We hire out and sell standby power to farms, building sites and small clinics.
We need an enclosed diesel generator set that stands outdoors and that one person can run.

1. Volume: 400 a year. Cost to make: under €13,000 each, engine included.
2. Output at 400/230 V, 50 Hz: at least 45 kW without a time limit at power factor 0.8, and 60 kVA for an hour in an outage.
3. Use our stock diesel: 56 kW at the flywheel at 1,500 rpm with its fan running, 10% more for an hour, 45 kW into the coolant, 12 V starter and charger. Housing SAE 3: bore 409.6 mm, twelve M10 on 428.6. Flywheel SAE 11.5: recess 352.4, 39.6 deep, eight M10 on 333.4. Our own winding shop is to make the alternator.
4. Fuel on board for 5 hours at full load.
5. It travels crosswise on a lorry. Ready to run with its doors shut, it stays within 2,400 long, 1,050 wide and 1,400 mm high, and under 1,500 kg with all liquids.
6. Lifting: by fork truck from either long side (forks up to 150 x 60 mm, up to 1,000 between centres) and by crane.
7. Rain, and full load at 40 °C. Alternator to IP23.
8. Not above 75 dB(A) at 7 m at full load.
9. With the doors open, no finger reaches the fan, the belt or live parts.
10. An emergency stop on the outside that works with the doors open or shut, and with the controls dead. The set stops by itself on low oil pressure, hot coolant or overspeed.
11. Oil, filters, belt and fuel are reached without taking the enclosure apart.
12. The customer's cable has five cores of 25 mm², is up to 40 mm across, and ends in M8 lugs.

## Design

## What the engine leaves for the terminals

At 1,500 rpm (157 rad/s), 56 kW is 356 N·m, and the hour's overload is 392 N·m. I allow 6 kW of loss in the alternator. That leaves 50 kW, or 62.5 kVA, without a time limit. In the overload hour it leaves 61.6 − 6 = 55.6 kW. I rate that at 55 kW, which is 68.8 kVA and 99 A. I size the power conductors for 99 A, so the engine sets the limit and not the copper. Four poles at 1,500 rpm give 50 Hz.

The other load cases are lifting, jolts on the lorry, and about 51 kW of heat to carry off at 40 °C.

## Five layout choices

| Choice | Alternative | Why it loses |
|---|---|---|
| One-bearing alternator, spigoted to the flywheel housing | Two bearings and a flexible coupling | It would fit in 2,400 mm, but adds a bearing, a machined bracket and a coupling to the cost |
| Tank between the fork pockets | Tank at the intake end | 100 litres at 800 x 600 is 210 thick. The length still fits, but the tank covers the air intake |
| Air passes alternator, engine, then radiator | Air enters through the radiator | 45 kW in 1.3 m³/s warms it by about 31 K, so the alternator would breathe 71 °C |
| Brushless exciter with rotating diodes | Slip rings | Brushes would carry the 22 A field and wear inside the end bracket |
| Folded panels, bolted together | Pressed panels | The canopy has eighteen folded shapes, most needed 400 to 1,600 times a year. A press tool for each defeats the cost aim |

The body is 2,100 x 900 x 1,170.

## Carrying 655 kg that shakes

Engine and alternator bolt into one beam of about 655 kg (estimate) on four rubber mounts. That averages 164 kg against a rating of 200. The mounts are captive: steel stops them after 3 mm sideways, 3 down and 2 up, so a jolt on the lorry can't overstretch the rubber. The strength of stops and bolts under such jolts has to be worked out. Hoses, a 200 mm exhaust bellows and looped cables take up the movement.

The fork tubes are 180 x 80 x 4, which leaves 172 x 72 for the forks, at 910 centres. The mounts' bearers cross the skid at the same two stations. Four corner plates, 7.94 thick, have 50 mm holes for the crane.

## Coupling and alternator

Two spring steel discs, each 1.52 thick, join the flywheel to a hub on the shaft. They carry torque but bend enough to forgive small misalignment. The hub's seat is 60 in diameter. Taking only the 53 mm left beside its keyway, 392 N·m gives 16T/πd³ = 13 MPa. That is steady torque alone: the keyway's notch, the engine's pulses and their resonance, and a short circuit are still to be calculated for shaft, key and discs.

The stator has 48 slots and a 260 bore, and the air gap is 1.5. Each phase has two paths of six 1.25 wires, 14.7 mm² in all, so 99 A is 6.7 A/mm². The rotor's crosses are punched from the middles of the stator's laminations, which saves buying that steel twice.

## Air in, noise kept in

The intake end has 380 slots of 60 x 10, or 0.22 m², so the fan's estimated 1.3 m³/s enters at about 6 m/s. Chutes behind the slots turn the air upward and shed rain. A partition keeps the radiator's hot air in the discharge chamber, which opens through the roof grid and the far end over about 0.26 m², close to the core's own 0.265. Foam 20 thick lines roof, walls, doors and ends, except behind the grilles and the silencer.

## Fuel for five hours

The tank is 710 x 770 x 190 outside. The filler's skirt stops filling at 93 litres, and the pickup ends 17 above the floor, so 83 litres can be used. At 56 kW, 0.22 kg/kWh and 0.84 kg/l the engine burns about 15 litres an hour.

## Hands, fingers and the stop button

Four doors close openings of 540 x 780 and swing 175 degrees from their outer edges. The stop button sits in the rear post between two of them, where no open door hides it. A basket with slots 8 wide surrounds fan and belt; its two lower quarters come out through the doors for a new belt. Screwed covers close off the 400 V parts, and the load terminals have their own. One person can run the set: key, controller and breaker share a cabinet behind one rear door.

A solenoid pulls the engine's stop lever. The button feeds it from a separate 15 A fuse, past the controller and relays. The button also trips the 100 A breaker through its undervoltage release.

## Materials and processes at 400 a year

| Pieces | Material | Process, and what it asks |
|---|---|---|
| Skid, tank | S235 | Laser, brake, weld; thicknesses shared across the set |
| Canopy, cabinet, guards | DC01, mostly 1.9; guards 2.66 | Laser, brake, powder coat; relieved corners |
| Linings | Foam | Cut flat, glued |
| Adaptor, end bracket | Cast iron | Sand cast, 4 mm of stock on machined seats |
| Alternator fan | Aluminium A356 | Sand cast, tapered blades |
| Shaft, hub | C45 | Turned, most seats ground |
| Cores | M400-50A, 0.5 thick | Stamped: 176,000 stator laminations a year justify tools |
| Windings | Copper | Wound, varnished |
| Pole cheeks | BMC | Moulded, with draft |
| Terminal block, rectifier disc | Phenolic laminate | Sawn or turned, drilled |
| Busbars | Copper | Laser, tinned |

Besides the engine I buy the radiator, mounts, bearing 6309, diodes, breaker, controller, battery, latches, hinges and hoses.

## Order of assembly

1. Weld the skid; fit tank, mounts and isolator.
2. Wind and close the alternator, bolt it to the engine, lower both onto the mounts.
3. Fit radiator, upper guards, partition and exhaust.
4. Fit and wire the cabinet.
5. Bolt on walls, battery, roof and ends.
6. Fit the lower guards, hang the doors, fill and test under load.

## Check against the brief

| Target | Verdict |
|---|---|
| 1. Cost | Not costed: parts and hours must be added up before release. One bearing, folded sheet and shared laminations serve it. Brushing the outside edges by hand adds labour |
| 2. Output | 50 kW and 69 kVA by calculation; to be tested under load |
| 3. Engine faces | Met: SAE 3 spigot for the 409.6 bore, and SAE 11.5 discs, 352.3 across for the 352.4 recess, with eight M10 on 333.4 |
| 4. Five hours | 83/15 = 5.5 h; consumption to be tested |
| 5. Size | Met: 2,116 of 2,400 over bolt heads, 928 of 1,050 over hinges, 1,267 of 1,400 with the rain flap open |
| 5. Mass | Met: 1,000 kg dry plus 105 of liquids, under 1,500 |
| 6. Forks | Met: 172 x 72 clear for 150 x 60, 910 centres of up to 1,000 |
| 6. Crane | Missed for now: 2.7 kN a corner if all four slings share, but twice that if only two carry; 3 kN is allowed for. Plates, welds and rails must be worked out for 5.4 kN plus the crane's jolt, then proof-loaded, with a spreader that keeps the slings upright and off the canopy |
| 7. Rain, 40 °C, IP23 | To be tested. The alternator's screens have slots of 7 and 8. The radiator is rated for just the engine's 45 kW, and the alternator warms its air by about 4 K, so its maker must first confirm the rating in that air |
| 8. Noise | To be tested |
| 9. Fingers | Missed for now. The 400 V parts are covered, but the 12 V studs on starter, charger and loom fuse are bare. Round fan and belt, gaps of 14 to 24 remain by the injection pump's gear, thermostat and bottom hose, about 100 or more from the moving parts. Boots must cover the studs, and plates on the engine must lap behind the gaps; their room to shake has to be worked out |
| 10. Stops | Missed for now: with the controls dead, the button works only as long as the battery is live. Automatic stops, through the controller, to be tested |
| 11. Service | Oil and fuel filters and the fuel filler stand in the door openings. Not shown for the air element, nor for the belt, which runs beyond the opening's edge; both changes to be tried |
| 12. Cable | M8 studs met. Gland met: 40 is at or past the top of what many M50 glands clamp, so the load cable has an M63 for 34 to 44, with an insert for thinner cables; to be tested on the cable. It stands 59 from the earth gland, as the two lock nuts need 57 to turn |

**A weak spot that must go**

- The solenoid needs power to stop the engine. If the 30 A control fuse blows, the automatic stops are lost and only the button or the hand lever remains. With no 12 V at all, only the lever works. It must give way to one that holds the lever at run against a spring, so that button, controller or a lost supply each stop the engine by cutting its current. The spring's pull on the lever, a second opening contact in the button and the relay's wiring have to be worked out.

**Weak spots still open**

- The excitation figures are estimates until a load test.
- The alternator's end loads its mounts more than the average. The beam's centre of mass must be found; over 200 kg a mount, that end needs stronger ones.
- The rectifier disc's bore has no lead-in of its own; it needs a chamfer.

**Open points**

The model that follows still has the misses at targets 6, 9 and 10, and its release waits until all three are put right and the sums and trials named above are done.

design.py (build123d, millimetres) builds the pieces and their assembly, and ends with product, the parts list, where each made piece names the folder of its shop programs. Its other words: bodies: what moves as one, the first standing still; joins: how the copies of a body hold; joints: a tree, each at 0 in the pose drawn; after: joints that move first; holds_by: the pair that keeps a setting, or hand, or load; stops: copies that meet at the end of a range; loops: pins that close a linkage; couples: gears, screws, belts and cables; followers: pushed along until they touch; springs: their two ends; cables: drawn only; order: each copy with the way it comes from, and how far; show: about six seconds of the product at work; comes_out: pulls right out; along: threaded on before the wire is fixed; yearly: how many are made in a year; spec: the ratings, loads, sizes and flows of such a product; drives: what moves each axis; harnesses: wires and cables with their ends, holds and runs, cut to length. Part 1 of 10:

FILE: design.py
"""Enclosed diesel generator set, 62.5 kVA prime, 68.8 kVA standby, 400/230 V, 50 Hz.

x runs from the intake end (0) to the discharge end; the controls and the injection pump face +y.
"""
import math
from collections import defaultdict

from build123d import *


# ---- Stock: thickness and inside bend radius
SKIN, SKIN_R = 1.9, 2
GUARD, GUARD_R = 1.52, 2
TANK_T, TANK_R = 2.66, 3
PLATE, PLATE_R = 3.42, 4
BEARER_T, BEARER_R = 4.76, 5
SADDLE_T, SADDLE_R = 6.35, 8
THICK, THICK_R = 7.94, 10
BEND = SKIN + SKIN_R
EDGE_BREAK = 0.3  # cut edges that a hand meets outside are brushed before coating
FOAM = 20
CLEAR = {4: 4.5, 5: 5.5, 6: 6.6, 8: 9, 10: 11, 12: 13.5}
PITCH = {4: 0.7, 5: 0.8, 6: 1, 8: 1.25, 10: 1.5, 12: 1.75}
ACROSS_FLATS = {5: 8, 6: 10, 8: 13, 10: 15, 12: 16}
FLANGE_D = {5: 11.8, 6: 14.2, 8: 18, 10: 22.3, 12: 26.6}
HEAD_H = {5: 5.4, 6: 6.6, 8: 8.1, 10: 9.2, 12: 11.5}
LOCK_WASHER = {5: (5.3, 9, 0.6), 6: (6.4, 10, 0.7), 10: (10.5, 16, 1)}  # bore, outside, thickness when flattened
WASHER = (6.4, 12, 1.6)  # M6
TIGHT, STATOR_TIGHT = 0.06, 0.09  # interference of shrunk and pressed seats

# ---- Whole set
LENGTH, WIDTH, HEIGHT = 2100, 900, 1170
HALF = WIDTH / 2

# ---- Skid
SKID_H, RAIL_W, RAIL_LIP = 180, 45, 22
WEB_Y = HALF - RAIL_W
OVERHANG, OVERHANG_H = 100, 140  # the open room behind the lifting holes
FORK_X, FORK_W, FORK_H, FORK_WALL = (500, 1410), 180, 80, 4
CORNER_L, CORNER_CUT, LIFT_HOLE, LIFT_AT = 192, (34, 40), 50, (62, 62)
BEARER_W, BEARER_H = 110, 60
MOUNT_Y = (180, 255)  # under the alternator and under the engine
MOUNT_D, MOUNT_H, MOUNT_STUD = 75, 50, 37
MOUNT_T, MOUNT_NECK, MOUNT_PITCH, MOUNT_EAR_R, MOUNT_SKEW = 3.5, 32, 104, 12, 60  # the skew keeps both ears on the bearer
MOUNT_SWAY, MOUNT_BUMP, MOUNT_REBOUND = 3, 3, 2  # free travel from the loaded position: sideways, down, up
FOOT_Z, GUSSET_SPAN = SKID_H + MOUNT_H, 106
LEFT_DECK_L = FORK_X[0] - BEARER_W / 2
RIGHT_DECK_L = LENGTH - FORK_X[1] - BEARER_W / 2
EARTH_AT, DECK_EARTHS, SADDLE_EARTH = (300, 90), [(300, 130), (300, 190)], (190, 275)  # studs on the rear rail, the intake deck and the saddle

# ---- Canopy
SILL_TOP, EAVES, ROOF_R = 290, 1070, 20
WALL_H = EAVES - SKID_H
NARROW_W, OPENING, POST_W = 248, 540, 212
SILL_L = 2 * OPENING + POST_W
JAMB_X = (NARROW_W, NARROW_W + SILL_L)
POST_X = NARROW_W + SILL_L / 2
WIDE_W = LENGTH - JAMB_X[1]
FLANGE, BOLT_IN, CORNER_FLANGE = 35, 20, 60
REBATE, SEAL_LIP = FLANGE + SKIN_R, 20  # the seal's seat behind the skin
NARROW_BOLTS, WIDE_BOLTS = (60, 180), (60, 310, 490)  # from the jamb
SILL_BOLTS, POST_BOLTS = (-590, -150, 150, 590), (-60, 60)  # from the middle of the post
END_BOLT_IN, END_BOLT_PITCH = 40, 770
BAND_Z, BAND_SLOT, BAND_PITCH, BAND_COUNT = (-100, 230), (60, 10), (70, 14), (10, 19)  # intake grilles
EXIT_Z, EXIT_COUNT = 185, (10, 30)  # with the roof grid, this grille lets the air out over the area of the core
GRID_X, GRID_HOLE, GRID_PITCH, GRID_COUNT = 1955, (24, 47), (30, 55), (7, 14)
TAIL_Y = 270
CAP_X, CAP_D, CAP_H, CAP_THREAD, CAP_BORE, CAP_SCREW_R = 1735, 152, 16, 132, 120, 83
LINING_EDGE = 65  # bare sheet above and below the linings, for the bolts
STOP_BUTTON_Z, STOP_CUT, STOP_PITCH, STOP_TIES = 935, 96, 96, [(76, 50), (-76, -22)]  # in the rear post, where no open door hides it
OUTLET_Y, OUTLET_Z = 316, 290  # in the intake end, where no door swings
OUTLET, OUTLET_RIM, OUTLET_PITCH, SLIT = (110, 60, 15), (154, 104, 10), (134, 84), (90, 50, 4)
BOW_X, BOW_W, HAT_BRIM = (420, 870, 1320), 40, 15  # hat sections under the roof
BAFFLE_L, BAFFLE_LEAN = 330, 35  # behind the intake grilles
BOND_Z, BOND_AT = 330, (44, 350)  # earth studs on the jambs, and on the decks beside them
STRAP_RISE, STRAP_WAY = 190, {"alternator": 1, "engine": -1}  # the engine doors' straps run down, away from the exhaust

# ---- Doors
DOOR_GAP, DOOR_DEPTH, DOOR_RETURN = 3, 25, 16
DOOR_W, DOOR_H = OPENING - 2 * DOOR_GAP, EAVES - SILL_TOP - 2 * DOOR_GAP
DOOR_Z = (EAVES + SILL_TOP) / 2
DOOR_SWING = 175
HINGE_U = -(DOOR_W + DOOR_GAP) / 2  # u: along the door from its middle toward the latch
HINGE_V = (-254, 254)
LEAF_W, LEAF_H, PIN_OUT, LEAF_SCREW = 39, 100, 7, (27, 32)
HINGE_SCREWS_V = [v + k * LEAF_SCREW[1] for v in HINGE_V for k in (-1, 1)]
LATCH_U, LATCH, LATCH_CUP, LATCH_STUDS = 188, (140, 108), (108, 78, 26), (80, 94)
PADDLE_PIVOT, PADDLE_SWING, LOCK_U = (46, 10), 35, -37
HOOK_SHANK, HOOK_TIP = (36, 44), 59
STRIKER_U, STRIKER_IN, STRIKER_LEGS, STRIKER_SEAT, STRIKER_SLOT = 236, 32, 50, 75, 6
STRIKER_L = 70
DOOR_RAIL, DOOR_STUD_U = (DOOR_W - 2 * DOOR_RETURN - 10, 144), -228
SEAL_H, GASKET_SHEET, PANE_T, MEMBRANE_T, SQUEEZE = 16, 2, 4, 3, 0.15
WINDOW_AT, WINDOW, WINDOW_RIM = (60, 225), (250, 220, 20), (290, 260, 40)  # width, height, corner; in the control door

# ---- Tank
TANK_X, TANK_L, TANK_W, TANK_Z, TANK_H = 955, 710, 770, 12, 190
TANK_TOP = TANK_Z + TANK_H
TANK_FOOT_Y, TANK_STUD_OUT = 280, 26
FILLER_AT, FILLER_D, FILLER_H, FILLER_WALL = (-255, -300), 60, 110, 5
FILLER_THREAD, FILLER_PITCH, FILLER_RELIEF = 14, 3, (6, 2)
SENDER_BOSS, DRAIN_BOSS, FINE_PITCH = (36, 55, 14), (16, 30, 12), 1.5  # thread, outside, height
SEALING_RING, SENDER_RING = (16.2, 20, 1.5), (36.2, 42, 2)
FILLER_SKIRT, FILLER_BLEED = (56, 15), (3, 7)  # diameter, and depth under the lid's top
SENDER_AT, PICKUP_AT, RETURN_AT = (130, -320), (300, 330), (305, 156)
TANK_TIE_PITCH = 120
CABLE_CLIP_PITCH = 100
CABLE_CLIPS, LOOM_CLIPS = [(CABLE_CLIP_PITCH * k - 235, -190) for k in range(3)], [(-80, 320), (-20, 320)]  # the battery cables pass behind the filler
TANK_TIES = [(50, 215 - TANK_TIE_PITCH * k) for k in range(5)]  # for the level sender's wires
DRAIN_AT, DIP_D, DIP_WALL, DIP_R, DIP_SPAN, DIP_LEG = (-100, 24), 8, 1, 16, (20 - TANK_H, 45), 32
NIPPLE_D, NIPPLE_L, NIPPLE_TAIL, NIPPLE_BORE, NIPPLE_SOCKET = 12, 30, 20, 5.5, (DIP_D + 0.1, 8)

# ---- Engine: x from the flywheel housing's face, z from the crankshaft
HOUSING_X, CRANK_Z = 890, 455
SAE_BORE, SAE_CIRCLE, SAE_OUTSIDE = 409.6, 428.6, 451  # SAE housing 3
DISC_D, DISC_CIRCLE, DISC_IN = 352.4, 333.4, 39.6  # SAE flywheel 11.5
BLOCK_X, BLOCK_Y, SKIRT_Y, DECK_Z, HEAD_Z = (100, 640), 105, 185, 320, 410
CYLINDER_PITCH = 122
CYLINDERS = [187 + CYLINDER_PITCH * k for k in range(4)]
INJECTORS, INJECTOR_Y, INJECTOR_TOP, LEAK_OFF_Z = [x - 20 for x in CYLINDERS], 91, 478, 452
PIPE_RACK_Y, PIPE_RACK_Z, PIPE_TURNS, PIPE_CLAMPS = 135, (366, 355, 344, 333), (350, 264, 195, 146), (386, 298, 220)
PAD_X, PAD_BOLTS, PAD_Z = FORK_X[1] - HOUSING_X, (70, 38), -128
FAN_Z, FAN_D, BELT_X = 255, 450, 707
CHARGER_AT, PUMP_AT = (-200, 235), (197, 225)
PULLEYS = [(0, 0, 62), (0, FAN_Z, 48), (*CHARGER_AT, 30)]  # y, z, radius under the belt
TURBO_Y, TURBO_Z, TURBO_END = -205, 450, 610
COMPRESSOR_X, TURBO_BEARING_X, TURBINE_X, VOLUTE_R = 288, (312, 348), 380, 44
BOOST_D, BOOST_HOSE_L, BOOST_JOINTS = 46, 56, [(TURBO_Y - VOLUTE_R + 4, 540), (150, 476)]
MANIFOLD_Y, MANIFOLD_Z, GUARD_POSTS, GUARD_Y = -160, 355, (248, 492), -280
FILTER_AT, FILTER_D, FILTER_Z = (183, 155), 80, (125, 225)
COVER_X, COVER_LEAN = (218, 446), 15
SPEED_PIVOT, SPEED_ROD, SPEED_PLATE_X, SPEED_LEVER_Y = (370, 224), (377, 260, 276), 320, 246.5
SPEED_ROD_L, SPEED_THREAD_L, SPEED_HOOK, SPEED_RANGE, KNURLED_NUT = 141, 108, (23, 9), (-4, 18), (30, 9)  # from over the rated speed down to idle
SPEED_LEVER_T, CAP_NUT_GRIP, SPLIT_PIN_D, SPLIT_PIN_IN = 6, 6, 1.6, 19.5
STOP_PIVOT, STOP_TIP, STOP_Z = (437, 220), (456, 260), 302
WIRE_EYE, SPARE_COIL_AT, SPARE_COIL_R, SPARE_QUARTERS = (238, 273), (468, 268, 262), 26, 10  # the stop wire, and its spare length
SOLENOID_AT, SOLENOID_L, SOLENOID_STROKE, SOLENOID_TABS = (246, 271), 75, 20, 10
BRACKET_X, BRACKET_Y, BRACKET_Z, BRACKET_FLANGE = (41, 137), 270, (-70, 295), 50
SIDE_BOLTS = [(60, -37), (60, 37)]  # on both pads of the flywheel housing
CLEANER_FOOT_Z = 345
CASE_X = 685  # the timing case's face
CHARGER_ARM, CHARGER_EAR_R, CHARGER_SWING, CHARGER_NOSE_R = 80, 158, (-9, 7), 44  # pivot to axis and to clamp bolt; degrees from slack to tightest
CHARGER_PIVOT, STRAP_ANCHOR = (CHARGER_AT[0], CHARGER_AT[1] - CHARGER_ARM), (-62, 322)
CHARGER_LUGS, CHARGER_HUB_R, STRAP_W, STRAP_T = [(592, 602), (640, 650)], 16, 22, 4
OIL_DRAIN, OIL_OUTLET = (240, -145, -228), (1333, 122)  # level with the sump's floor, and on the rear rail
LIFT_PUMP_INLET, RETURN_TAIL, RETURN_DIP, TAIL_L = (505, 248, 170), (135, 155, 254), 40, 32
STARTER_PLUS, STARTER_MINUS, STARTER_TAB, STARTER_STUD = (255, -185, 170), (335, -185, 90), (255, -200, 144), 20
CHARGER_PLUS, CHARGER_TAB, CHARGER_STUD = (550, -225, 255), (550, -175, 255), 15
OIL_SENDER, WATER_SENDER, FUSE_BOSS = (380, -120, 150), (BLOCK_X[0], -50, 365), (318, 150)
LOOM_BOSSES, LOOM_BOSS_Y, HOUSING_BOSS, BRACKET_CLIP = [(190, 232), (450, 232)], -120, (62, 0, 218), (-34, 150)
LOOM_SHIELD_X, LOOM_SHIELD_Z, LOOM_SHIELD_W = (130, 530), (218, 279), 90  # between the exhaust manifold and the loom
SENDER_EARTH = (400, 195)  # the boss where the senders' common meets the block
BATTERY_BOSS = (316, -190, -70)  # for the clip of the battery cables

# ---- Inside the engine
BORE, THROW, ROD_L, OIL_FILM = 105, 59, 192, 0.1
FIRING = (360, 180, 540, 0)  # crank angles, from the flywheel's end: 1-3-4-2
MAINS = [CYLINDERS[0] + CYLINDER_PITCH * (k - 0.5) for k in range(5)]
MAIN_D, MAIN_W, MAIN_CAP, SEAL_LAND_D, CRANK_ROOM = 80, 34, (130, 55), 90, (108, 632)
SHELL_T, CRANK_SEAL, GUDGEON_L, GUDGEON_CLIP = 2, (112, 7), 88, (32, 38, 1.5)
CRANKPIN_D, ROD_W, WEB_T, BIG_END_R, ROD_BOLTS = 66, 38, 24, 43, 84
GUDGEON_D, CROWN_H, PISTON_SKIRT, PISTON_RING, RING_GROOVES = 36, 68, 42, (96, 3), (32, 43, 54)  # heights from the pin
WET_LINER_D, WET_LINER_Z, WET_LINER_FLANGE, JACKET_Z = 117, 112, (121, 8), (170, 305)
GEAR_X, GEAR_W, GEAR_MODULE, BACKLASH = 642, 16, 2.5, 0.2
TIMING_GEARS = {"Crank gear": (25, 44), "Idler gear": (83, 40), "Cam gear": (50, 30), "Injection pump gear": (50, 0), "Oil pump gear": (30, 0)}  # teeth, and bore unless it has its own shaft
GEAR_SHAFT, TIMING_KEY, IDLER_TO_CAM = (18, 24), (6, 6, 0.3), 177  # the last in degrees from +y
STARTER_MODULE, RING_TEETH, PINION_TEETH, RING_GEAR_X, RING_GEAR_BORE = 3, 126, 11, (69, 85), 350
CAM_BASE_R, CAM_FLANK_R, CAM_NOSE_R, CAM_LIFT, CAM_JOURNAL_D, CAM_TUNNEL_D = 16, 80, 6, 8, 50, 62
VALVES = {"Exhaust": (-26, 38, 260), "Inlet": (26, 42, 460)}  # from the cylinder's axis, head diameter, crank angle from firing to full lift
VALVE_Z, VALVE_STEM_D, VALVE_SPRING, SPRING_SEAT_Z, RETAINER_Z = (323, 436), 9, (22, 30), 385, 427
PUSHROD_ANGLE, PUSHROD_D, TAPPET_D, TAPPET_L = 83, 10, 20, 56
ROCKER_AT, ROCKER_SHAFT_D, ROCKER_W, ROCKER_PAD_R, ROCKER_PADS = (-27, 448), 16, 16, 5, ((-24, -7), (27, -7))  # pads on the push rod and on the valve
WATER_RAIL, IMPELLER_X, IMPELLER_D, TURBO_SHAFT_D = (-30, 390), (646, 662), 84, 10

# ---- Hoses, clips and terminals
FUEL_HOSE_D, OIL_HOSE_D, OIL_TAIL_D, HOSE_END_L = 12, 16, 10, 18
TAIL_BEAD, HOSE_CLIP_W, HOSE_CLIP_AT = (1, 2), 9, 11  # the bead's gain in diameter and its length; the clip's middle behind the tip
CLIP_W, CLIP_BAND, CLIP_WALL, CLIP_FOOT = 15, 0.8, 2.3, 10.5
LUG_T, RING_LUG_T, SPADE = 2.5, 1, (6.3, 0.8, 8)  # cable lugs, the ring terminals of thin wires, and tabs
LOOM_D, BATTERY_CONDUIT_D, POWER_CONDUIT_D = 20, 32, 40
EARTH_COLLAR_D, EARTH_COLLAR_H = {6: 14, 8: 18}, 3  # the lug's seat on an earthing stud

# ---- Cooling and exhaust
RADIATOR_X, RADIATOR_T, RADIATOR_W, CORE = 1760, 74, 560, (510, 520)
NECK_X = CAP_X - RADIATOR_X  # the top tank overhangs toward the engine, so that its cap turns clear of the partition
SHROUD, SHROUD_T, SHROUD_LIP, LIP_SKIRT = 105, 2, (-98, 190), 25  # the lip lies under the crankshaft's pulley
FAN_RING_D, FAN_RING_L = FAN_D + 20, 36  # the ring covers three fifths of the blades' depth
SHROUD_Z = (-85, FAN_Z + CORE[1] / 2 + SHROUD_T)  # from the crankshaft
RADIATOR_FEET, PARTITION_SCREWS = (44, 620), (536, 420)
BOTTOM_TANK_H, TOP_TANK_H = 60, 70
BASKET_DEPTH, BASKET_LAP, BASKET_GAP = 93, 24, 11  # the guards round fan and belt: off the shroud, over it, and clear of the engine
BASKET_SPLITS, BASKET_BOLT_IN = {-1: 327, 1: PUMP_AT[1]}, 40  # where belt guard and fan guard meet, in front and at the rear
VENT_W, VENT_WEB, WALL_VENT, BACK_VENT, VENT_EDGE, GEAR_NOTCH = 8, 3, 80, 40, 12, 130
# Three shields on the timing case lap behind the guards' cut-out and shake with the engine: corners and bolts, in the engine's y and z
SHIELDS = {"Lower belt shield": [(-62, -73), (-62, 150), (-150, 234.5), (-268, 234.5), (-268, 190), (-212, 150), (-135, -73)],
           "Upper belt shield": [(-61, 150.5), (-34, 180), (-34, 414), (-26, 422), (-26, 448), (-74, 448), (-74, 340), (-226, 340), (-268, 280), (-268, 235.5), (-149.5, 235.5)],
           "Rear belt shield": [(-33, 289), (30, 289), (42, 276), (240, 276), (240, 336), (130, 344), (74, 344), (74, 448), (26, 448), (26, 422), (34, 414), (34, 343), (-33, 343)]}
SHIELD_BOLTS, SHIELD_THREAD = dict(zip(SHIELDS, ([(-92, -10), (-108, 172)], [(-68, 180), (-68, 254)], [(76, 294), (142, 290)]))), 15
FAN_AXIS_Z = CRANK_Z + FAN_Z
HOSE_BORE, HOSE_D, HOSE_R, STUB_L, STUB_BEAD = 38, 47, 60, 40, 0.8
TOP_HOSE_X, TOP_HOSE_Z, THERMOSTAT_W, THERMOSTAT_EARS = 1555, 1005, 64, 98
PUMP_INLET, LOW_HOSE_Z = (666, 160, -90), 255  # the root of the engine's stub, and the bottom of the hose's loop
PARTITION_X, PARTITION_W, PARTITION_TOP = RADIATOR_X + RADIATOR_T / 2, 824, HEIGHT - SKIN - FOAM
PARTITION_H = PARTITION_TOP - SKID_H
PARTITION_BOLTS = (-300, 0, 300)
PIPE_D, PIPE_WALL, PIPE_R, LAGGING_D = 60, 2, 120, 84
EXHAUST_Y, EXHAUST_Z = -340, CRANK_Z + TURBO_Z
EXHAUST_FLANGE, EXHAUST_BOLTS, GASKET_T, PIPE_SETBACK = 90, 68, 1.5, 2
BELLOWS, BELLOWS_L, BELLOWS_SPAN = (58, 72), 200, 220  # the span lies between its flanges
JACKET_T = 10
PIPE_HOLE, HANGER, HANGER_BOLTS = 104, (122, 170), (60, 146)  # where the pipe passes the partition
COLLAR_BORE, COLLAR_L, CUFF_D, CUFF_L = 55.5, 16, BELLOWS[0] - 0.1, 8
SILENCER_Y, SILENCER_D, SILENCER_Z, SILENCER_H = TAIL_Y - 50, 220, 230, 440
SILENCER_WRAP_D, SILENCER_BARE = SILENCER_D + 18, 10

# ---- Alternator: measured from the housing's face toward the free end
ADAPTOR_L, FRAME_END, CAST_FLANGE, FRAME_CIRCLE = 140, 540, 14, 430
STOCK, CAST_R, SPIGOT_L, LEDGE_R = 4, 3, 5, 202  # on castings: machining stock, fillets, spigots, and the foot of the bolts' seats
FRAME_D, FRAME_BORE, FRAME_PILOT, PILOT_L = 406.4, 393.7, 397, 10
RING_W, RING_T, RING_BORE = 22, 16, FRAME_D + 0.4
CORE_AT, CORE_L, STATOR_D, STATOR_BORE, AIR_GAP, LAMINATION = 200, 220, 396, 260, 1.5, 0.5
STATOR_PIN = (10, 20)
DUCTS, DUCT_R, LAND_W = 8, 189, 36  # air passes between core and frame
SLOTS, SLOT_W, SLOT_R = 48, 9.5, (132, 159)
LINER_T, LINER_CUFF, WEDGE_T = 0.25, 7, 2
POLE_W, SHOE_W, COIL_R, COIL_BUILD = 80, 136, (68, 105), 24
POLE_LINER_T, CHEEK_T, CHEEK_R, CHEEK_POCKETS, COIL_WEDGE_L = 0.5, 10, 8, 23, 40
DAMPER_D, DAMPER_R, DAMPER_PITCH, DAMPERS, DAMPER_T, DAMPER_OUT = 8, 121.5, 9, 5, 2.28, 4  # bars in each pole shoe, and their end plates
SUPPORT_D, SUPPORT_SPAN, SUPPORT_OUT = 10, 50, 38
DISC_T, HUB_END, HUB_CIRCLE = 1.52, 65, 110  # the hub leaves room for a torque wrench between discs and fan
HUB_START = 2 * DISC_T - DISC_IN
HUB_SEAT, CORE_SEAT, EXCITER_SEAT, RECTIFIER_SEAT = 60, 70, 60, 55
EXCITER_AT, EXCITER_L, EXCITER_D, EXCITER_YOKE, EXCITER_BOLT_R, EXCITER_SLOTS = 510, 40, 170, 256, 118, 24
EXCITER_SLOT_W, EXCITER_SLOT_R = 7.4, (62, 82)
EXCITER_POLE_W, EXCITER_SHOE_W, EXCITER_POLE_R, EXCITER_BUILD = 30, 48, (90, 104), 15
WINDING_ROOM = 1.2  # between the exciter's windings and its iron: epoxy coat and varnish fill it
RECTIFIER_AT, RECTIFIER_D, RECTIFIER_T = 570, 156, 12
BEARING_AT, BEARING, BEARING_FLOAT = 619, (45, 100, 25), 1.5  # the engine's thrust bearing locates the rotor
END_WALL, BOSS_END = (BEARING_AT - BEARING_FLOAT, BEARING_AT + 11), BEARING_AT + 36
CAP_T, SADDLE_W = 6.5, 120  # the caps' screws end inside the inner cap
DIODE_R, DIODE_TABS, DIODE_LEAD_R, FIELD_LEAD_R = 52, (-13, 0, 13), 70, 42
BOX_X, BOX, SEAT_Z, SEAT_SPAN, SEAT_W = 485, (260, 300, 130), CRANK_Z + 229, (-70, 120), 220
BOX_BOLTS, BOX_GLAND = [(x, y) for x in (-50, 100) for y in (-65, 65)], (85, 76)  # the gland stands aside of the lifting lug's sling
BLOCK_AT, TERMINAL_BLOCK, STUD_THREAD, STUD_OUT, BOX_STUD_OUT = -5, (50, 190, 25), 17, 33, 29
BLOCK_SCREWS, BOX_STUDS = [(BLOCK_AT, -86), (BLOCK_AT, 86)], [(BLOCK_AT, 38 * (k - 1.5)) for k in range(4)]  # N, L1, L2, L3
LEAD_HOLE_X, LEAD_HOLE, LID_SCREWS = -95, 40, (200, BOX[1] + 22)
BOARD, BOARD_R, BOARD_T, BOARD_HOLES, STANDOFF_H = (140, 90), 3, 2.4, (128, 78), 12

# ---- Control cabinet and battery
CABINET_X, CABINET_Y, CABINET = 578, 380, (316, 800, 140)
STAND_X, STAND_H = (260, CABINET_X + CABINET[0] / 2), 60
SLEEVE_D, SLEEVE_WALL = 20, 4
CABINET_LIP, COVER_SPLIT, PANEL_SPLIT, TIE_HEIGHTS = 22, 200, 530, (150, 280, 410, 540)
PLATE_TIES, BACK_TIES = [(35, 225), (-50, 225), (-75, 106), (96, 470), (96, 375)], [(115, 700), (115, 580)]
CABINET_BOLTS = [(u, v) for u in (-125, 125) for v in (-38, 38)]
PANEL_SCREW_U, COVER_SCREWS, PANEL_SCREWS = 147, (95, 180, 230, 500), (560, 770)  # the lowest lie above the sill's lip
MOUNTING_IN, MOUNTING_W, MOUNTING_V = 85, 224, (60, 530)
MOUNTING_BOLTS = [(u, v) for u in (-124, 124) for v in (110, 480)]
BREAKER_AT, BREAKER, POLE_PITCH, RISER_T = (-16, 320), (76, 130, 70), 25, 15
PAD_V, BAR_W, BAR_T = 57.85, 15, 4.76
OUTPUTS = [(54 * k - 81, 140) for k in range(4)]  # L1, L2, L3, N: stud M8
NEUTRAL_IN, INSULATOR_H, CONICAL_WASHER = (81, 270), 40, (8.4, 18, 2)
EARTH_BAR_AT, EARTH_BAR, EARTH_PITCH = (0, 78), (134, 24), 54
INPUTS, CT_AT = ([(BREAKER_AT[0] + pitch * k, v) for k in (-1, 0, 1)] for pitch, v in ((47, 428), (62, 510)))
FUSES_AT, FUSE_HOLDER, FUSE_PITCH, DIN_RAIL, END_STOP_W = (-97, BREAKER_AT[1]), (53.4, 85, 68), 17.8, (70, 35, 7.5), 6
RAIL_RISER_H = 32  # brings the fuse holder's shoulders up to the cover
RELAY_BOARD_AT, CONTROLLER_AT, KEY_AT, PANEL_EARTH = (20, 690), (-25, 695), (106, 715), (-110, 580)
SOCKETS = {"volts": (-55, -55, 7), "amps": (15, -55, 6), "relays": (-10, 55, 6), "senders": (70, -55, 5)}  # on the controller's back: place and poles
BATTERY_AT, BATTERY, BATTERY_RODS = (235, -316), (353, 175, 190), 380
ISOLATOR_Y, ISOLATOR_Z, ISOLATOR_POST = -350, 385, (80, 240, 28)  # on the alternator's bearer, just inside the front door
ISOLATOR, ISOLATOR_NECK, ISOLATOR_STUD_L = (64, 60, 40), (24, 14), 18

CUT, KEEP = Mode.SUBTRACT, Mode.INTERSECT
X, Y, Z = Vector(1, 0, 0), Vector(0, 1, 0), Vector(0, 0, 1)
ALL = (-3000, 3000)


# ======== Features, used inside BuildPart

def corners(width, height, at=(0, 0)):
    return [(at[0] + i * width / 2, at[1] + k * height / 2) for i in (-1, 1) for k in (-1, 1)]


def circle_of(diameter, count, start=0):
    return [(diameter / 2 * math.cos(a), diameter / 2 * math.sin(a)) for a in (math.radians(start + 360 * k / count) for k in range(count))]


def grid_of(pitch, count, at=(0, 0)):
    return [(at[0] + (i - (count[0] - 1) / 2) * pitch[0], at[1] + (k - (count[1] - 1) / 2) * pitch[1]) for i in range(count[0]) for k in range(count[1])]


def about(middle, size):
    return middle - size / 2, middle + size / 2


def block(xs, ys, zs, r=0, along=None, mode=Mode.ADD):
    """A box between limits, with the edges along one axis, or all edges, rounded."""
    spans = [sorted(s) for s in (xs, ys, zs)]
    box = Solid.make_box(*(b - a for a, b in spans), Plane(origin=tuple(a for a, _ in spans)))
    add(box.fillet(r, box.edges().filter_by(along) if along else box.edges()) if r else box, mode=mode)


def rod(start, end, d, mode=Mode.ADD):
    way = Vector(end) - Vector(start)
    add(Solid.make_cylinder(d / 2, way.length, Plane(origin=start, z_dir=way)), mode=mode)


def rods(points, d, span, along="Z", mode=Mode.ADD):
    """Cylinders along an axis; the points give the other two coordinates in x, y, z order."""
    k = "XYZ".index(along)
    low, high = sorted(span)
    add([Solid.make_cylinder(d / 2, high - low, Plane(origin=(*p[:k], low, *p[k:]), z_dir=(X, Y, Z)[k])) for p in points], mode=mode)


def holes(points, d, span=ALL, along="Z"):
    rods(points, d, span, along, CUT)


def tapped(points, d, face, floor):
    """Blind threads along z, drilled three pitches deeper than they are tapped."""
    holes(points, d, (face, floor))
    holes(points, d - PITCH[d], (face, floor + math.copysign(3 * PITCH[d], floor - face)))


def prism(sketch, span, along="Z", mode=Mode.ADD):
    """A sketch of the other two coordinates, extruded along an axis."""
    plane = {"X": Plane.YZ.offset(span[0]), "Y": Plane.XZ.offset(-span[0]), "Z": Plane.XY.offset(span[0])}[along]
    add([Solid.extrude(face, (X, Y, Z)["XYZ".index(along)] * (span[1] - span[0])) for face in (plane * sketch).faces()], mode=mode)


def outline(points, r=0):
    with BuildSketch() as sketch:
        Polygon(*points, align=None)
        if r:
            fillet(sketch.vertices(), r)
    return sketch.sketch


def oblongs(points, width, height, r):
    with BuildSketch() as sketch:
        SlotOverall(max(width, height), 2 * r, rotation=90 * (height > width)) if 2 * r == min(width, height) else RectangleRounded(width, height, r)
    return Sketch([Pos(*p) * sketch.face() for p in points])


def hexagons(points, across_flats):
    with BuildSketch() as sketch:
        with Locations(*points):
            RegularPolygon(across_flats / 2, 6, major_radius=False)
    return sketch.sketch


def hull(circles):
    """The outline drawn tight round circles (u, v, radius) that are listed anticlockwise."""
    normals = [math.atan2(b[1] - a[1], b[0] - a[0]) - math.acos((a[2] - b[2]) / math.dist(a[:2], b[:2])) for a, b in zip(circles, circles[1:] + circles[:1])]
    on = lambda c, angle: (c[0] + c[2] * math.cos(angle), c[1] + c[2] * math.sin(angle))
    with BuildSketch() as sketch:
        with BuildLine():
            for k, c in enumerate(circles):
                before, after = normals[k - 1], normals[k]
                ThreePointArc(on(c, before), on(c, before + (after - before) % math.tau / 2), on(c, after))
                Line(on(c, after), on(circles[(k + 1) % len(circles)], after))
        make_face()
    return sketch.sketch


def polar(radius, degrees, at=(0, 0)):
    return at[0] + radius * math.cos(math.radians(degrees)), at[1] + radius * math.sin(math.radians(degrees))


def apex(a, b, opposite):
    """The angle between two sides of a triangle."""
    return math.degrees(math.acos((a * a + b * b - opposite * opposite) / (2 * a * b)))


def spur_teeth(teeth, module):
    pitch, pressure = module * teeth / 2, math.radians(20)
    base, root, tip = pitch * math.cos(pressure), pitch - 1.25 * module, pitch + module
    involute = lambda angle: math.tan(angle) - angle
    flank = [(r, math.degrees((math.pi * module - BACKLASH) / (4 * pitch) + involute(pressure) - involute(math.acos(min(base / r, 1))))) for r in (root, pitch, tip)]
    rising, falling = ([polar(r, side * half) for r, half in flank] for side in (-1, 1))
    with BuildLine() as tooth:
        ThreePointArc(*rising)
        Line(rising[-1], falling[-1])
        ThreePointArc(*falling[::-1])
        Line(falling[0], polar(root, 360 / teeth - flank[0][1]))
    return Sketch([Face(Wire([edge.rotate(Axis.Z, 360 * k / teeth) for k in range(teeth) for edge in tooth.edges()]))])


def fold(points, t, r, span, along):
    """Bent sheet. The points follow one face and the metal lies to their left; r is the inside radius, or one for each bend."""
    path = [Vector(p) for p in points]
    lefts = [Z.cross(b - a).normalized() for a, b in zip(path, path[1:])]
    mitres = [lefts[0], *((a + b) / (1 + a.dot(b)) for a, b in zip(lefts, lefts[1:])), lefts[-1]]
    other = [p + m * t for p, m in zip(path, mitres)]
    with BuildSketch() as section:
        Polygon(*path, *other[::-1], align=None)
        for k in range(1, len(path) - 1):
            radius = r[k - 1] if isinstance(r, list) else r
            outer, inner = (path[k], other[k]) if lefts[k - 1].cross(lefts[k]).Z > 0 else (other[k], path[k])
            fillet(section.vertices().sort_by_distance(outer)[0], radius + t)
            fillet(section.vertices().sort_by_distance(inner)[0], radius)
    prism(section.sketch, span, along)


def trough(width, depth):
    return [(-width / 2, depth), (-width / 2, 0), (width / 2, 0), (width / 2, depth)]


def lipped(width, depth, lip):
    """A trough whose edges turn inward by lip, or outward if lip is negative."""
    return [(lip - width / 2, depth), *trough(width, depth), (width / 2 - lip, depth)]


def pan(width, height, depth, t, r):
    """A sheet on z = 0 with four flanges standing up, relieved at the corners."""
    fold(trough(width, depth), t, r, about(0, height - 2 * (t + r)), "Y")
    fold(trough(height, depth), t, r, about(0, width - 2 * (t + r)), "X")


def cut_edges(shape, t):
    """Where the faces of a sheet or tube meet its cut rims and holes."""
    normals = defaultdict(list)
    for face in shape.faces():
        for edge in face.edges():
            normals[edge].append(face.normal_at(edge @ 0.5))
    return ShapeList(edge for edge, sides in normals.items() if abs(sides[0].dot(sides[-1])) < 0.1 and not math.isclose(edge.length, t, abs_tol=0.01))


def break_edges(rim, size):
    """A size of 0 leaves the piece as it comes off the laser or saw."""
    if size:
        chamfer(rim, size)


def openings(points, width, height, r, outside, inside, edge_break):
    """Like openings through a sheet that lies between two heights, with their edges broken outside."""
    with BuildPart() as opening:
        prism(oblongs([(0, 0)], width, height, r), sorted((outside, inside)))
        if edge_break:
            mouth = Plane(origin=Z * outside, x_dir=X, z_dir=Z * (inside - outside)) * oblongs([(0, 0)], width + 2 * edge_break, height + 2 * edge_break, r + edge_break)
            extrude(mouth, edge_break, taper=45)
    add([Pos(*p) * opening.solid() for p in points], mode=CUT)


def turned(profile, at=(0, 0, 0), way=Z, r=0, mode=Mode.ADD):
    """A profile of (radius, length) points, revolved."""
    face = Plane.XZ * outline(profile, r).face()
    add(Plane(origin=at, z_dir=way) * Solid.revolve(face, 360, Axis.Z), mode=mode)


def ring(bore, outside, span, mode=Mode.ADD):
    turned([(bore / 2, span[0]), (outside / 2, span[0]), (outside / 2, span[1]), (bore / 2, span[1])], mode=mode)


def pipe(points, d, bend, bore=0, mode=Mode.ADD):
    with BuildLine() as path:
        FilletPolyline(*points, radius=bend)
    with BuildSketch(Plane(origin=points[0], z_dir=Vector(points[1]) - Vector(points[0]))) as section:
        Circle(d / 2)
        if bore:
            Circle(bore / 2, mode=CUT)
    sweep(section.sketch, path.wire(), mode=mode)


def hexagon(at, way, across_flats, length):
    add(Plane(origin=at, z_dir=way) * Solid.extrude(hexagons([(0, 0)], across_flats).face(), Z * length))


BANJO_ARC = math.degrees(math.asin(0.7))  # the eye is 0.7 of its diameter long


def banjo(at, way, d=20):
    """A pipe's eye with its middle at the point, under the head of its hollow bolt."""
    add(Solid.make_sphere(d / 2, Plane(origin=at, z_dir=way), angle1=-BANJO_ARC, angle2=BANJO_ARC))
    hexagon(Vector(at) + way * 0.33 * d, way, 0.85 * d, 0.35 * d)


def can(d, span, flutes):
    """A spin-on filter, hanging from its seamed rim; the flutes take a cup spanner."""
    with BuildPart() as shell:
        rods([(0, 0)], d - 3, span)
        fillet(shell.edges().group_by(Axis.Z)[0], 10)
        with Locations((0, 0, span[0])):
            with PolarLocations(d / 2 + 2.6, flutes):
                Box(10, 30, 40, mode=CUT)
        rods([(0, 0)], d, (span[1] - 7, span[1]))
    return shell.part


def hose_tail(tip, out, length, d=DIP_D):
    """The bead at its tip keeps the clipped hose on."""
    rod(Vector(tip) - out * length, tip, d)
    rod(Vector(tip) - out * TAIL_BEAD[1], tip, d + TAIL_BEAD[0])
    rod(Vector(tip) - out * length, tip, d - 2, CUT)


def hose_stub(root, out):
    """The bead at its tip keeps the clamped hose on."""
    r = HOSE_BORE / 2
    turned([(0, 0), (r, 0), (r, STUB_L - 7), (r + STUB_BEAD, STUB_L - 5), (r - 0.5, STUB_L), (0, STUB_L)], root, out)
    rod(Vector(root) - out * 12, Vector(root) + out * STUB_L, HOSE_BORE - 6, CUT)


def spade_tab(root, out):
    add(Plane(origin=root, z_dir=out) * Solid.make_box(*SPADE, Plane(origin=(-SPADE[0] / 2, -SPADE[1] / 2, 0))))


def cut_pad(width, height, t):
    with BuildPart() as part:
        block(about(0, width), about(0, height), (0, t))
    return part.part


# ======== Skid

WALL_BOLTS_X = [*(JAMB_X[0] - u for u in NARROW_BOLTS), *(JAMB_X[1] + u for u in WIDE_BOLTS)]
RAIL_BOLTS_X = WALL_BOLTS_X + [POST_X + u for u in SILL_BOLTS]
ROOF_BOLTS_X = WALL_BOLTS_X + [POST_X + u for u in POST_BOLTS]
RADIATOR_BOLTS = corners(*RADIATOR_FEET, (RADIATOR_X, 0))
SILENCER_BOLTS = corners(60, 270, (GRID_X, SILENCER_Y))
BATTERY_ROD_AT = [(x, BATTERY_AT[1]) for x in about(BATTERY_AT[0], BATTERY_RODS)]
PARTITION_FOOT_BOLTS = [(PARTITION_X + BOLT_IN, y) for y in PARTITION_BOLTS]
STAND_BOLTS = corners(90, 102, (STAND_X[0] + 70, CABINET_Y - CABINET[2] / 2))
INTAKE_DECK_BOLTS, RADIATOR_DECK_BOLTS = STAND_BOLTS + BATTERY_ROD_AT, RADIATOR_BOLTS + SILENCER_BOLTS + PARTITION_FOOT_BOLTS


def make_front_rail(edge_break=EDGE_BREAK):
    with BuildPart() as part:
        fold([(0, 0), (RAIL_W, 0), (RAIL_W, SKID_H), (0, SKID_H), (0, SKID_H - RAIL_LIP)], PLATE, PLATE_R, (0, LENGTH), "X")
        for end in (0, LENGTH):
            block(about(end, 2 * OVERHANG), ALL, (0, OVERHANG_H), mode=CUT)
            block(about(end, 2 * CORNER_L), (0, THICK), (0, PLATE), mode=CUT)
        prism(oblongs([(x, 0) for x in FORK_X], FORK_W + 0.5, 2 * FORK_H, 2 * FORK_WALL), ALL, "Y", CUT)
        holes([(x, BOLT_IN) for x in RAIL_BOLTS_X], CLEAR[8], (SKID_H - PLATE, SKID_H))
        break_edges([e for e in cut_edges(part, PLATE) if not e.is_closed], edge_break)
    return part.part


def make_rear_rail(edge_break=EDGE_BREAK):
    with BuildPart() as part:
        add(make_front_rail(edge_break).mirror(Plane.XZ))
        holes([(TANK_X + DRAIN_AT[0], TANK_Z + DRAIN_AT[1] + 4)], 36, (-RAIL_W, PLATE - RAIL_W), "Y")  # reaches the tank's drain
        holes([OIL_OUTLET], 16.5, (-RAIL_W, PLATE - RAIL_W), "Y")
        break_edges([e for e in part.edges().filter_by(Plane.XZ) if e.is_closed], edge_break)
    return part.part


def make_corner_plate(edge_break=EDGE_BREAK):
    with BuildPart() as part:
        top = SKID_H - RAIL_LIP
        prism(outline([(0, top), (0, CORNER_CUT[1]), (CORNER_CUT[0], 0), (CORNER_L, 0), (CORNER_L, top)]), about(0, THICK))
        fillet([e for e in part.edges().filter_by(Axis.Z) if e.center().X < CORNER_L - 1 and e.center().Y < top - 1], 15)
        holes([LIFT_AT], LIFT_HOLE)
        break_edges(cut_edges(part, THICK), edge_break)
    return part.part


def make_fork_tube(edge_break=EDGE_BREAK):
    with BuildPart() as part:
        prism(oblongs([(0, 0)], FORK_W, FORK_H, 2 * FORK_WALL), about(0, WIDTH), "Y")
        prism(oblongs([(0, 0)], FORK_W - 2 * FORK_WALL, FORK_H - 2 * FORK_WALL, FORK_WALL), ALL, "Y", CUT)
        break_edges(cut_edges(part, FORK_WALL), edge_break)
    return part.part


def make_end_member(edge_break=EDGE_BREAK):
    """Closes the skid under the deck; its ears tie the corner plates to the rails."""
    with BuildPart() as part:
        fold([(0, SKID_H - PLATE), (0, 0), (RAIL_W, 0)], PLATE, PLATE_R, about(0, 2 * (WEB_Y - PLATE - PLATE_R)), "Y")
        block((0, PLATE), about(0, WIDTH - 2 * THICK), (10, OVERHANG_H))
        break_edges(cut_edges(part, PLATE), edge_break)
    return part.part


MOUNT_BOLTS = circle_of(MOUNT_PITCH, 2, MOUNT_SKEW)


def bearer(mount_y):
    """Built face down."""
    with BuildPart() as part:
        fold(trough(BEARER_W, BEARER_H), BEARER_T, BEARER_R, about(0, 2 * WEB_Y), "Y")
        holes([(u, y - v) for y in (-mount_y, mount_y) for u, v in MOUNT_BOLTS], CLEAR[8])
    return part.part


def make_alternator_bearer():
    return bearer(MOUNT_Y[0])


def make_engine_bearer():
    return bearer(MOUNT_Y[1])


def deck(length, middle, bolts, edge_break):
    """Built face down; bolts are places on the set."""
    with BuildPart() as part:
        pan(length, 2 * WEB_Y, RAIL_LIP, PLATE, PLATE_R)
        break_edges(part.edges().group_by(Axis.Z)[-1], edge_break)
        holes([(x - middle, -y) for x, y in bolts], CLEAR[8])
    return part.part


def make_intake_deck(edge_break=EDGE_BREAK):
    return deck(LEFT_DECK_L, LEFT_DECK_L / 2, INTAKE_DECK_BOLTS, edge_break)


def make_radiator_deck(edge_break=EDGE_BREAK):
    drains = corners(150, 400, (GRID_X, -150))  # for rain that falls through the roof grid
    return deck(RIGHT_DECK_L, LENGTH - RIGHT_DECK_L / 2, RADIATOR_DECK_BOLTS + drains, edge_break)


# ======== Canopy. Walls and doors lie with their skin on z = 0 and their flanges toward +z.

def side_panel(width, bolts):
    """From the door jamb (x = 0) to the corner, with y up from the skid."""
    w = width - SKIN
    with BuildPart() as part:
        fold([(-SEAL_LIP, REBATE), (0, REBATE), (0, 0), (w, 0), (w, CORNER_FLANGE)], SKIN, SKIN_R, (BEND, WALL_H - BEND), "Y")
        fold([(0, FLANGE), (0, 0), (WALL_H, 0), (WALL_H, FLANGE)], SKIN, SKIN_R, (BEND, w - BEND), "X")
        holes([(u, BOLT_IN) for u in bolts], CLEAR[8] + 1, along="Y")
        holes([(v, END_BOLT_IN) for v in about(WALL_H / 2, END_BOLT_PITCH)], CLEAR[8], (w - SKIN, w), "X")
        holes([(LEAF_SCREW[0] - DOOR_GAP / 2, DOOR_Z - SKID_H + v) for v in HINGE_SCREWS_V], CLEAR[6], (0, SKIN))
    return part.part


def make_front_narrow_panel():
    return side_panel(NARROW_W, NARROW_BOLTS)


def make_rear_narrow_panel():
    with BuildPart() as part:
        add(side_panel(NARROW_W, NARROW_BOLTS).mirror(Plane.YZ))
    return part.part


def make_front_wide_panel():
    with BuildPart() as part:
        add(side_panel(WIDE_W, WIDE_BOLTS).mirror(Plane.YZ))
    return part.part


def make_rear_wide_panel():
    return side_panel(WIDE_W, WIDE_BOLTS)


def lip_breaks(middle):
    """The stretches of a sill or roof edge that have no door, and so no seal lip."""
    free = SEAL_LIP + 0.5
    return [(ALL[0], middle - SILL_L / 2 + free), about(middle, POST_W + 2 * free), (middle + SILL_L / 2 - free, ALL[1])]


def make_sill(edge_break=EDGE_BREAK):
    h = SILL_TOP - SKID_H
    with BuildPart() as part:
        fold([(0, FLANGE), (0, 0), (h, 0), (h, REBATE), (h + SEAL_LIP, REBATE)], SKIN, SKIN_R, about(0, SILL_L - 1), "X")
        break_edges(cut_edges(part, SKIN).filter_by(Plane.YZ), edge_break)
        for span in lip_breaks(0):
            block(span, ALL, (FLANGE, 2 * FLANGE), mode=CUT)
        holes([(u, BOLT_IN) for u in SILL_BOLTS], CLEAR[8] + 1, (0, SKIN), "Y")
        holes([(u, BOLT_IN) for u in POST_BOLTS], CLEAR[8] + 1, (h - SKIN, h), "Y")
    return part.part


def make_front_post():
    h = EAVES - SILL_TOP
    with BuildPart() as part:
        fold(lipped(POST_W, REBATE, -SEAL_LIP), SKIN, SKIN_R, about(0, h - 2 * BEND), "Y")
        fold(trough(h, FLANGE), SKIN, SKIN_R, about(0, POST_W - 2 * BEND), "X")
        holes([(u, BOLT_IN) for u in POST_BOLTS], CLEAR[8] + 1, along="Y")
    return part.part


def make_rear_post():
    stop = (0, STOP_BUTTON_Z - DOOR_Z)
    with BuildPart() as part:
        add(make_front_post())
        holes([stop], STOP_CUT + 1)
        holes(corners(STOP_PITCH, STOP_PITCH, stop), CLEAR[5])
    return part.part


CAP_SCREWS = [(CAP_X + x, y) for x, y in circle_of(2 * CAP_SCREW_R, 6, 30)]

def make_roof(edge_break=EDGE_BREAK):
    h, lip = HEIGHT - EAVES, HALF - REBATE
    half = [(lip, -SEAL_LIP), (lip, 0), (HALF, 0), (HALF, h)]
    top = (h - SKIN, h)
    grid = [(x, y) for x, y in grid_of(GRID_PITCH, GRID_COUNT, (GRID_X, 0)) if abs(x - GRID_X) > 75 or not 110 < y < 330]
    with BuildPart() as part:
        fold(half + [(-y, z) for y, z in half[::-1]], SKIN, [SKIN_R, SKIN_R, ROOF_R, ROOF_R, SKIN_R, SKIN_R], (0, LENGTH), "X")
        for span in lip_breaks(POST_X):
            block(span, about(0, WIDTH - 2 * FLANGE), (-SEAL_LIP, BEND), mode=CUT)
        holes([(x, y) for x in ROOF_BOLTS_X for y in about(0, WIDTH - 2 * BOLT_IN)], CLEAR[8] + 1, (0, SKIN))
        holes([(GRID_X, TAIL_Y)], 104, top)
        prism(oblongs([(GRID_X, TAIL_Y - 80)], 36, 110, 8), top, mode=CUT)  # the rain flap's weight swings down here
        by_x = cut_edges(part, SKIN).group_by(Axis.X)
        break_edges(by_x[0] + by_x[-1] + part.faces().sort_by(Axis.Z)[-1].inner_wires().edges(), edge_break)
        holes([(CAP_X, 0)], CAP_BORE, top)
        holes(CAP_SCREWS, CLEAR[5], top)
        openings(grid, *GRID_HOLE, 3, h, h - SKIN, edge_break)
    return part.part


def make_roof_end():
    h = HEIGHT - EAVES - SKIN
    with BuildPart() as part:
        block(about(0, WIDTH - 2 * SKIN), (BEND, h), (0, SKIN))
        fillet(part.edges().filter_by(Axis.Z).group_by(Axis.Y)[-1], ROOF_R)
        fold([(0, FLANGE), (0, 0), (h / 2, 0)], SKIN, SKIN_R, about(0, WIDTH - 2 * FLANGE - 2), "X")
    return part.part


def hat(length, crown):
    """A stiffener along x, as high as the lining is thick; built on its back."""
    fold(lipped(crown, FOAM - GUARD, -HAT_BRIM), GUARD, GUARD_R, about(0, length), "X")


ROOF_LINING_W = WIDTH - 2 * FLANGE - 16


def make_roof_bow():
    with BuildPart() as part:
        hat(ROOF_LINING_W, BOW_W)
    return part.part


END_BOLTS = corners(WIDTH - 2 * END_BOLT_IN, END_BOLT_PITCH)
OUTLET_AT = OUTLET_Y, OUTLET_Z - SKID_H - WALL_H / 2


def end_panel(edge_break):
    with BuildPart() as part:
        block(about(0, WIDTH - 2), about(0, WALL_H - 1 - 2 * BEND), (0, SKIN))
        break_edges(cut_edges(part, SKIN), edge_break)
        fold(trough(WALL_H - 1, FLANGE), SKIN, SKIN_R, about(0, WIDTH - 2 * CORNER_FLANGE - 4), "X")
        holes(END_BOLTS, CLEAR[8] + 1)
    return part.part


def make_discharge_end_panel(edge_break=EDGE_BREAK):
    with BuildPart() as part:
        add(end_panel(edge_break))
        openings(grid_of(BAND_PITCH, EXIT_COUNT, (0, EXIT_Z)), *BAND_SLOT, BAND_SLOT[1] / 2, 0, SKIN, edge_break)
    return part.part


def make_intake_end_panel(edge_break=EDGE_BREAK):
    with BuildPart() as part:
        add(end_panel(edge_break))
        openings([OUTLET_AT], *OUTLET, 0, SKIN, edge_break)
        holes(corners(*OUTLET_PITCH, OUTLET_AT), CLEAR[5])
        openings([p for z in BAND_Z for p in grid_of(BAND_PITCH, BAND_COUNT, (0, z))], *BAND_SLOT, BAND_SLOT[1] / 2, 0, SKIN, edge_break)
    return part.part


BAFFLE_FOOT, BAFFLE_H = -BAND_PITCH[1] * BAND_COUNT[1] / 2, BAFFLE_L * math.cos(math.radians(BAFFLE_LEAN))


def make_rain_baffle():
    """A chute that turns the air upward and sheds rain back through the lowest slots; built on its back."""
    width, corner = BAND_COUNT[0] * BAND_PITCH[0] + 4, Vector(0, GUARD) + Vector(BAFFLE_H, 0).rotate(Axis.Z, BAFFLE_LEAN)
    with BuildPart() as part:
        fold(trough(width, BAFFLE_L), GUARD, GUARD_R, (25, BAFFLE_L), "Y")
        prism(outline([(0, 0), (BAFFLE_L, 0), (BAFFLE_L, 20), corner, (0, GUARD)]), ALL, "X", KEEP)
        block(about(0, width - 2 * (GUARD + GUARD_R)), (0, 25), (0, GUARD))
    return part.part


def make_partition():
    """Keeps the radiator's hot air in the discharge chamber; x runs along the set's y."""
    middle = SKID_H + PARTITION_H / 2
    with BuildPart() as part:
        pan(PARTITION_W, PARTITION_H, FLANGE, SKIN, SKIN_R)
        prism(oblongs([(0, FAN_AXIS_Z - middle)], CORE[0] - 10, CORE[1] - 10, 10), (0, SKIN), mode=CUT)
        prism(oblongs([(EXHAUST_Y, EXHAUST_Z - middle)], PIPE_HOLE, PIPE_HOLE, 12), (0, SKIN), mode=CUT)
        holes(corners(*HANGER_BOLTS, (EXHAUST_Y, EXHAUST_Z - middle)), CLEAR[6])
        holes(corners(*PARTITION_SCREWS, (0, FAN_AXIS_Z - middle)), CLEAR[8] + 1)
        holes([(y, BOLT_IN) for y in PARTITION_BOLTS], CLEAR[8] + 1, (ALL[0], 0), "Y")
    return part.part


def make_door():
    with BuildPart() as part:
        fold(lipped(DOOR_W, DOOR_DEPTH, DOOR_RETURN), SKIN, SKIN_R, about(0, DOOR_H - 2 * BEND), "Y")
        fold(trough(DOOR_H, DOOR_DEPTH), SKIN, SKIN_R, about(0, DOOR_W - 2 * BEND), "X")
        block(about(LATCH_U, LATCH_CUP[0] + 1), about(0, LATCH_CUP[1] + 1), (0, SKIN), 8, Axis.Z, CUT)
        holes(corners(*LATCH_STUDS, (LATCH_U, 0)), CLEAR[5], (0, SKIN))
        holes([(HINGE_U + LEAF_SCREW[0], v) for v in HINGE_SCREWS_V], CLEAR[6], (0, SKIN))
    return part.part


def make_door_rail():
    with BuildPart() as part:
        hat(*DOOR_RAIL)
        block((LATCH_U - LATCH_CUP[0] / 2 - 4, DOOR_W), about(0, LATCH[1] + 4), ALL, 8, Axis.Z, CUT)
    return part.part


WINDOW_SCREWS = [p for p in grid_of((WINDOW[0] / 2 + 10, WINDOW[1] / 2 + 10), (3, 3)) if p.count(0) == 1] + corners(WINDOW[0] + 4, WINDOW[1] + 4)


def make_control_door():
    with BuildPart() as part:
        add(make_door())
        prism(oblongs([WINDOW_AT], *WINDOW), (0, SKIN), mode=CUT)
        holes([(WINDOW_AT[0] + u, WINDOW_AT[1] + v) for u, v in WINDOW_SCREWS], CLEAR[5], (0, SKIN))
    return part.part


def window_layer(t, hole, is_open):
    with BuildPart() as part:
        prism(oblongs([(0, 0)], *WINDOW_RIM), (0, t))
        holes(WINDOW_SCREWS, hole)
        if is_open:
            prism(oblongs([(0, 0)], *WINDOW), (0, t), mode=CUT)
    return part.part


def make_window_gasket():
    return window_layer(GASKET_SHEET, CLEAR[5], True)


def make_window_pane():
    return window_layer(PANE_T, 7, False)


def make_window_frame(edge_break=EDGE_BREAK):
    with BuildPart() as part:
        add(window_layer(SKIN, CLEAR[5], True))
        break_edges([e for e in cut_edges(part, SKIN) if not e.is_closed], edge_break)
    return part.part


def make_outlet_frame():
    with BuildPart() as part:
        prism(oblongs([(0, 0)], *OUTLET_RIM), (0, SKIN))
        prism(oblongs([(0, 0)], *OUTLET), (0, SKIN), mode=CUT)
        holes(corners(*OUTLET_PITCH), CLEAR[5])
    return part.part


def make_outlet_membrane():
    """Slit rubber that closes round the load cable."""
    with BuildPart() as part:
        prism(oblongs([(0, 0)], *OUTLET_RIM), (0, MEMBRANE_T))
        block(about(0, SLIT[2]), about(0, SLIT[1]), ALL, mode=CUT)
        block(about(0, SLIT[0]), about(0, SLIT[2]), ALL, mode=CUT)
        holes(corners(*OUTLET_PITCH), CLEAR[5])
    return part.part
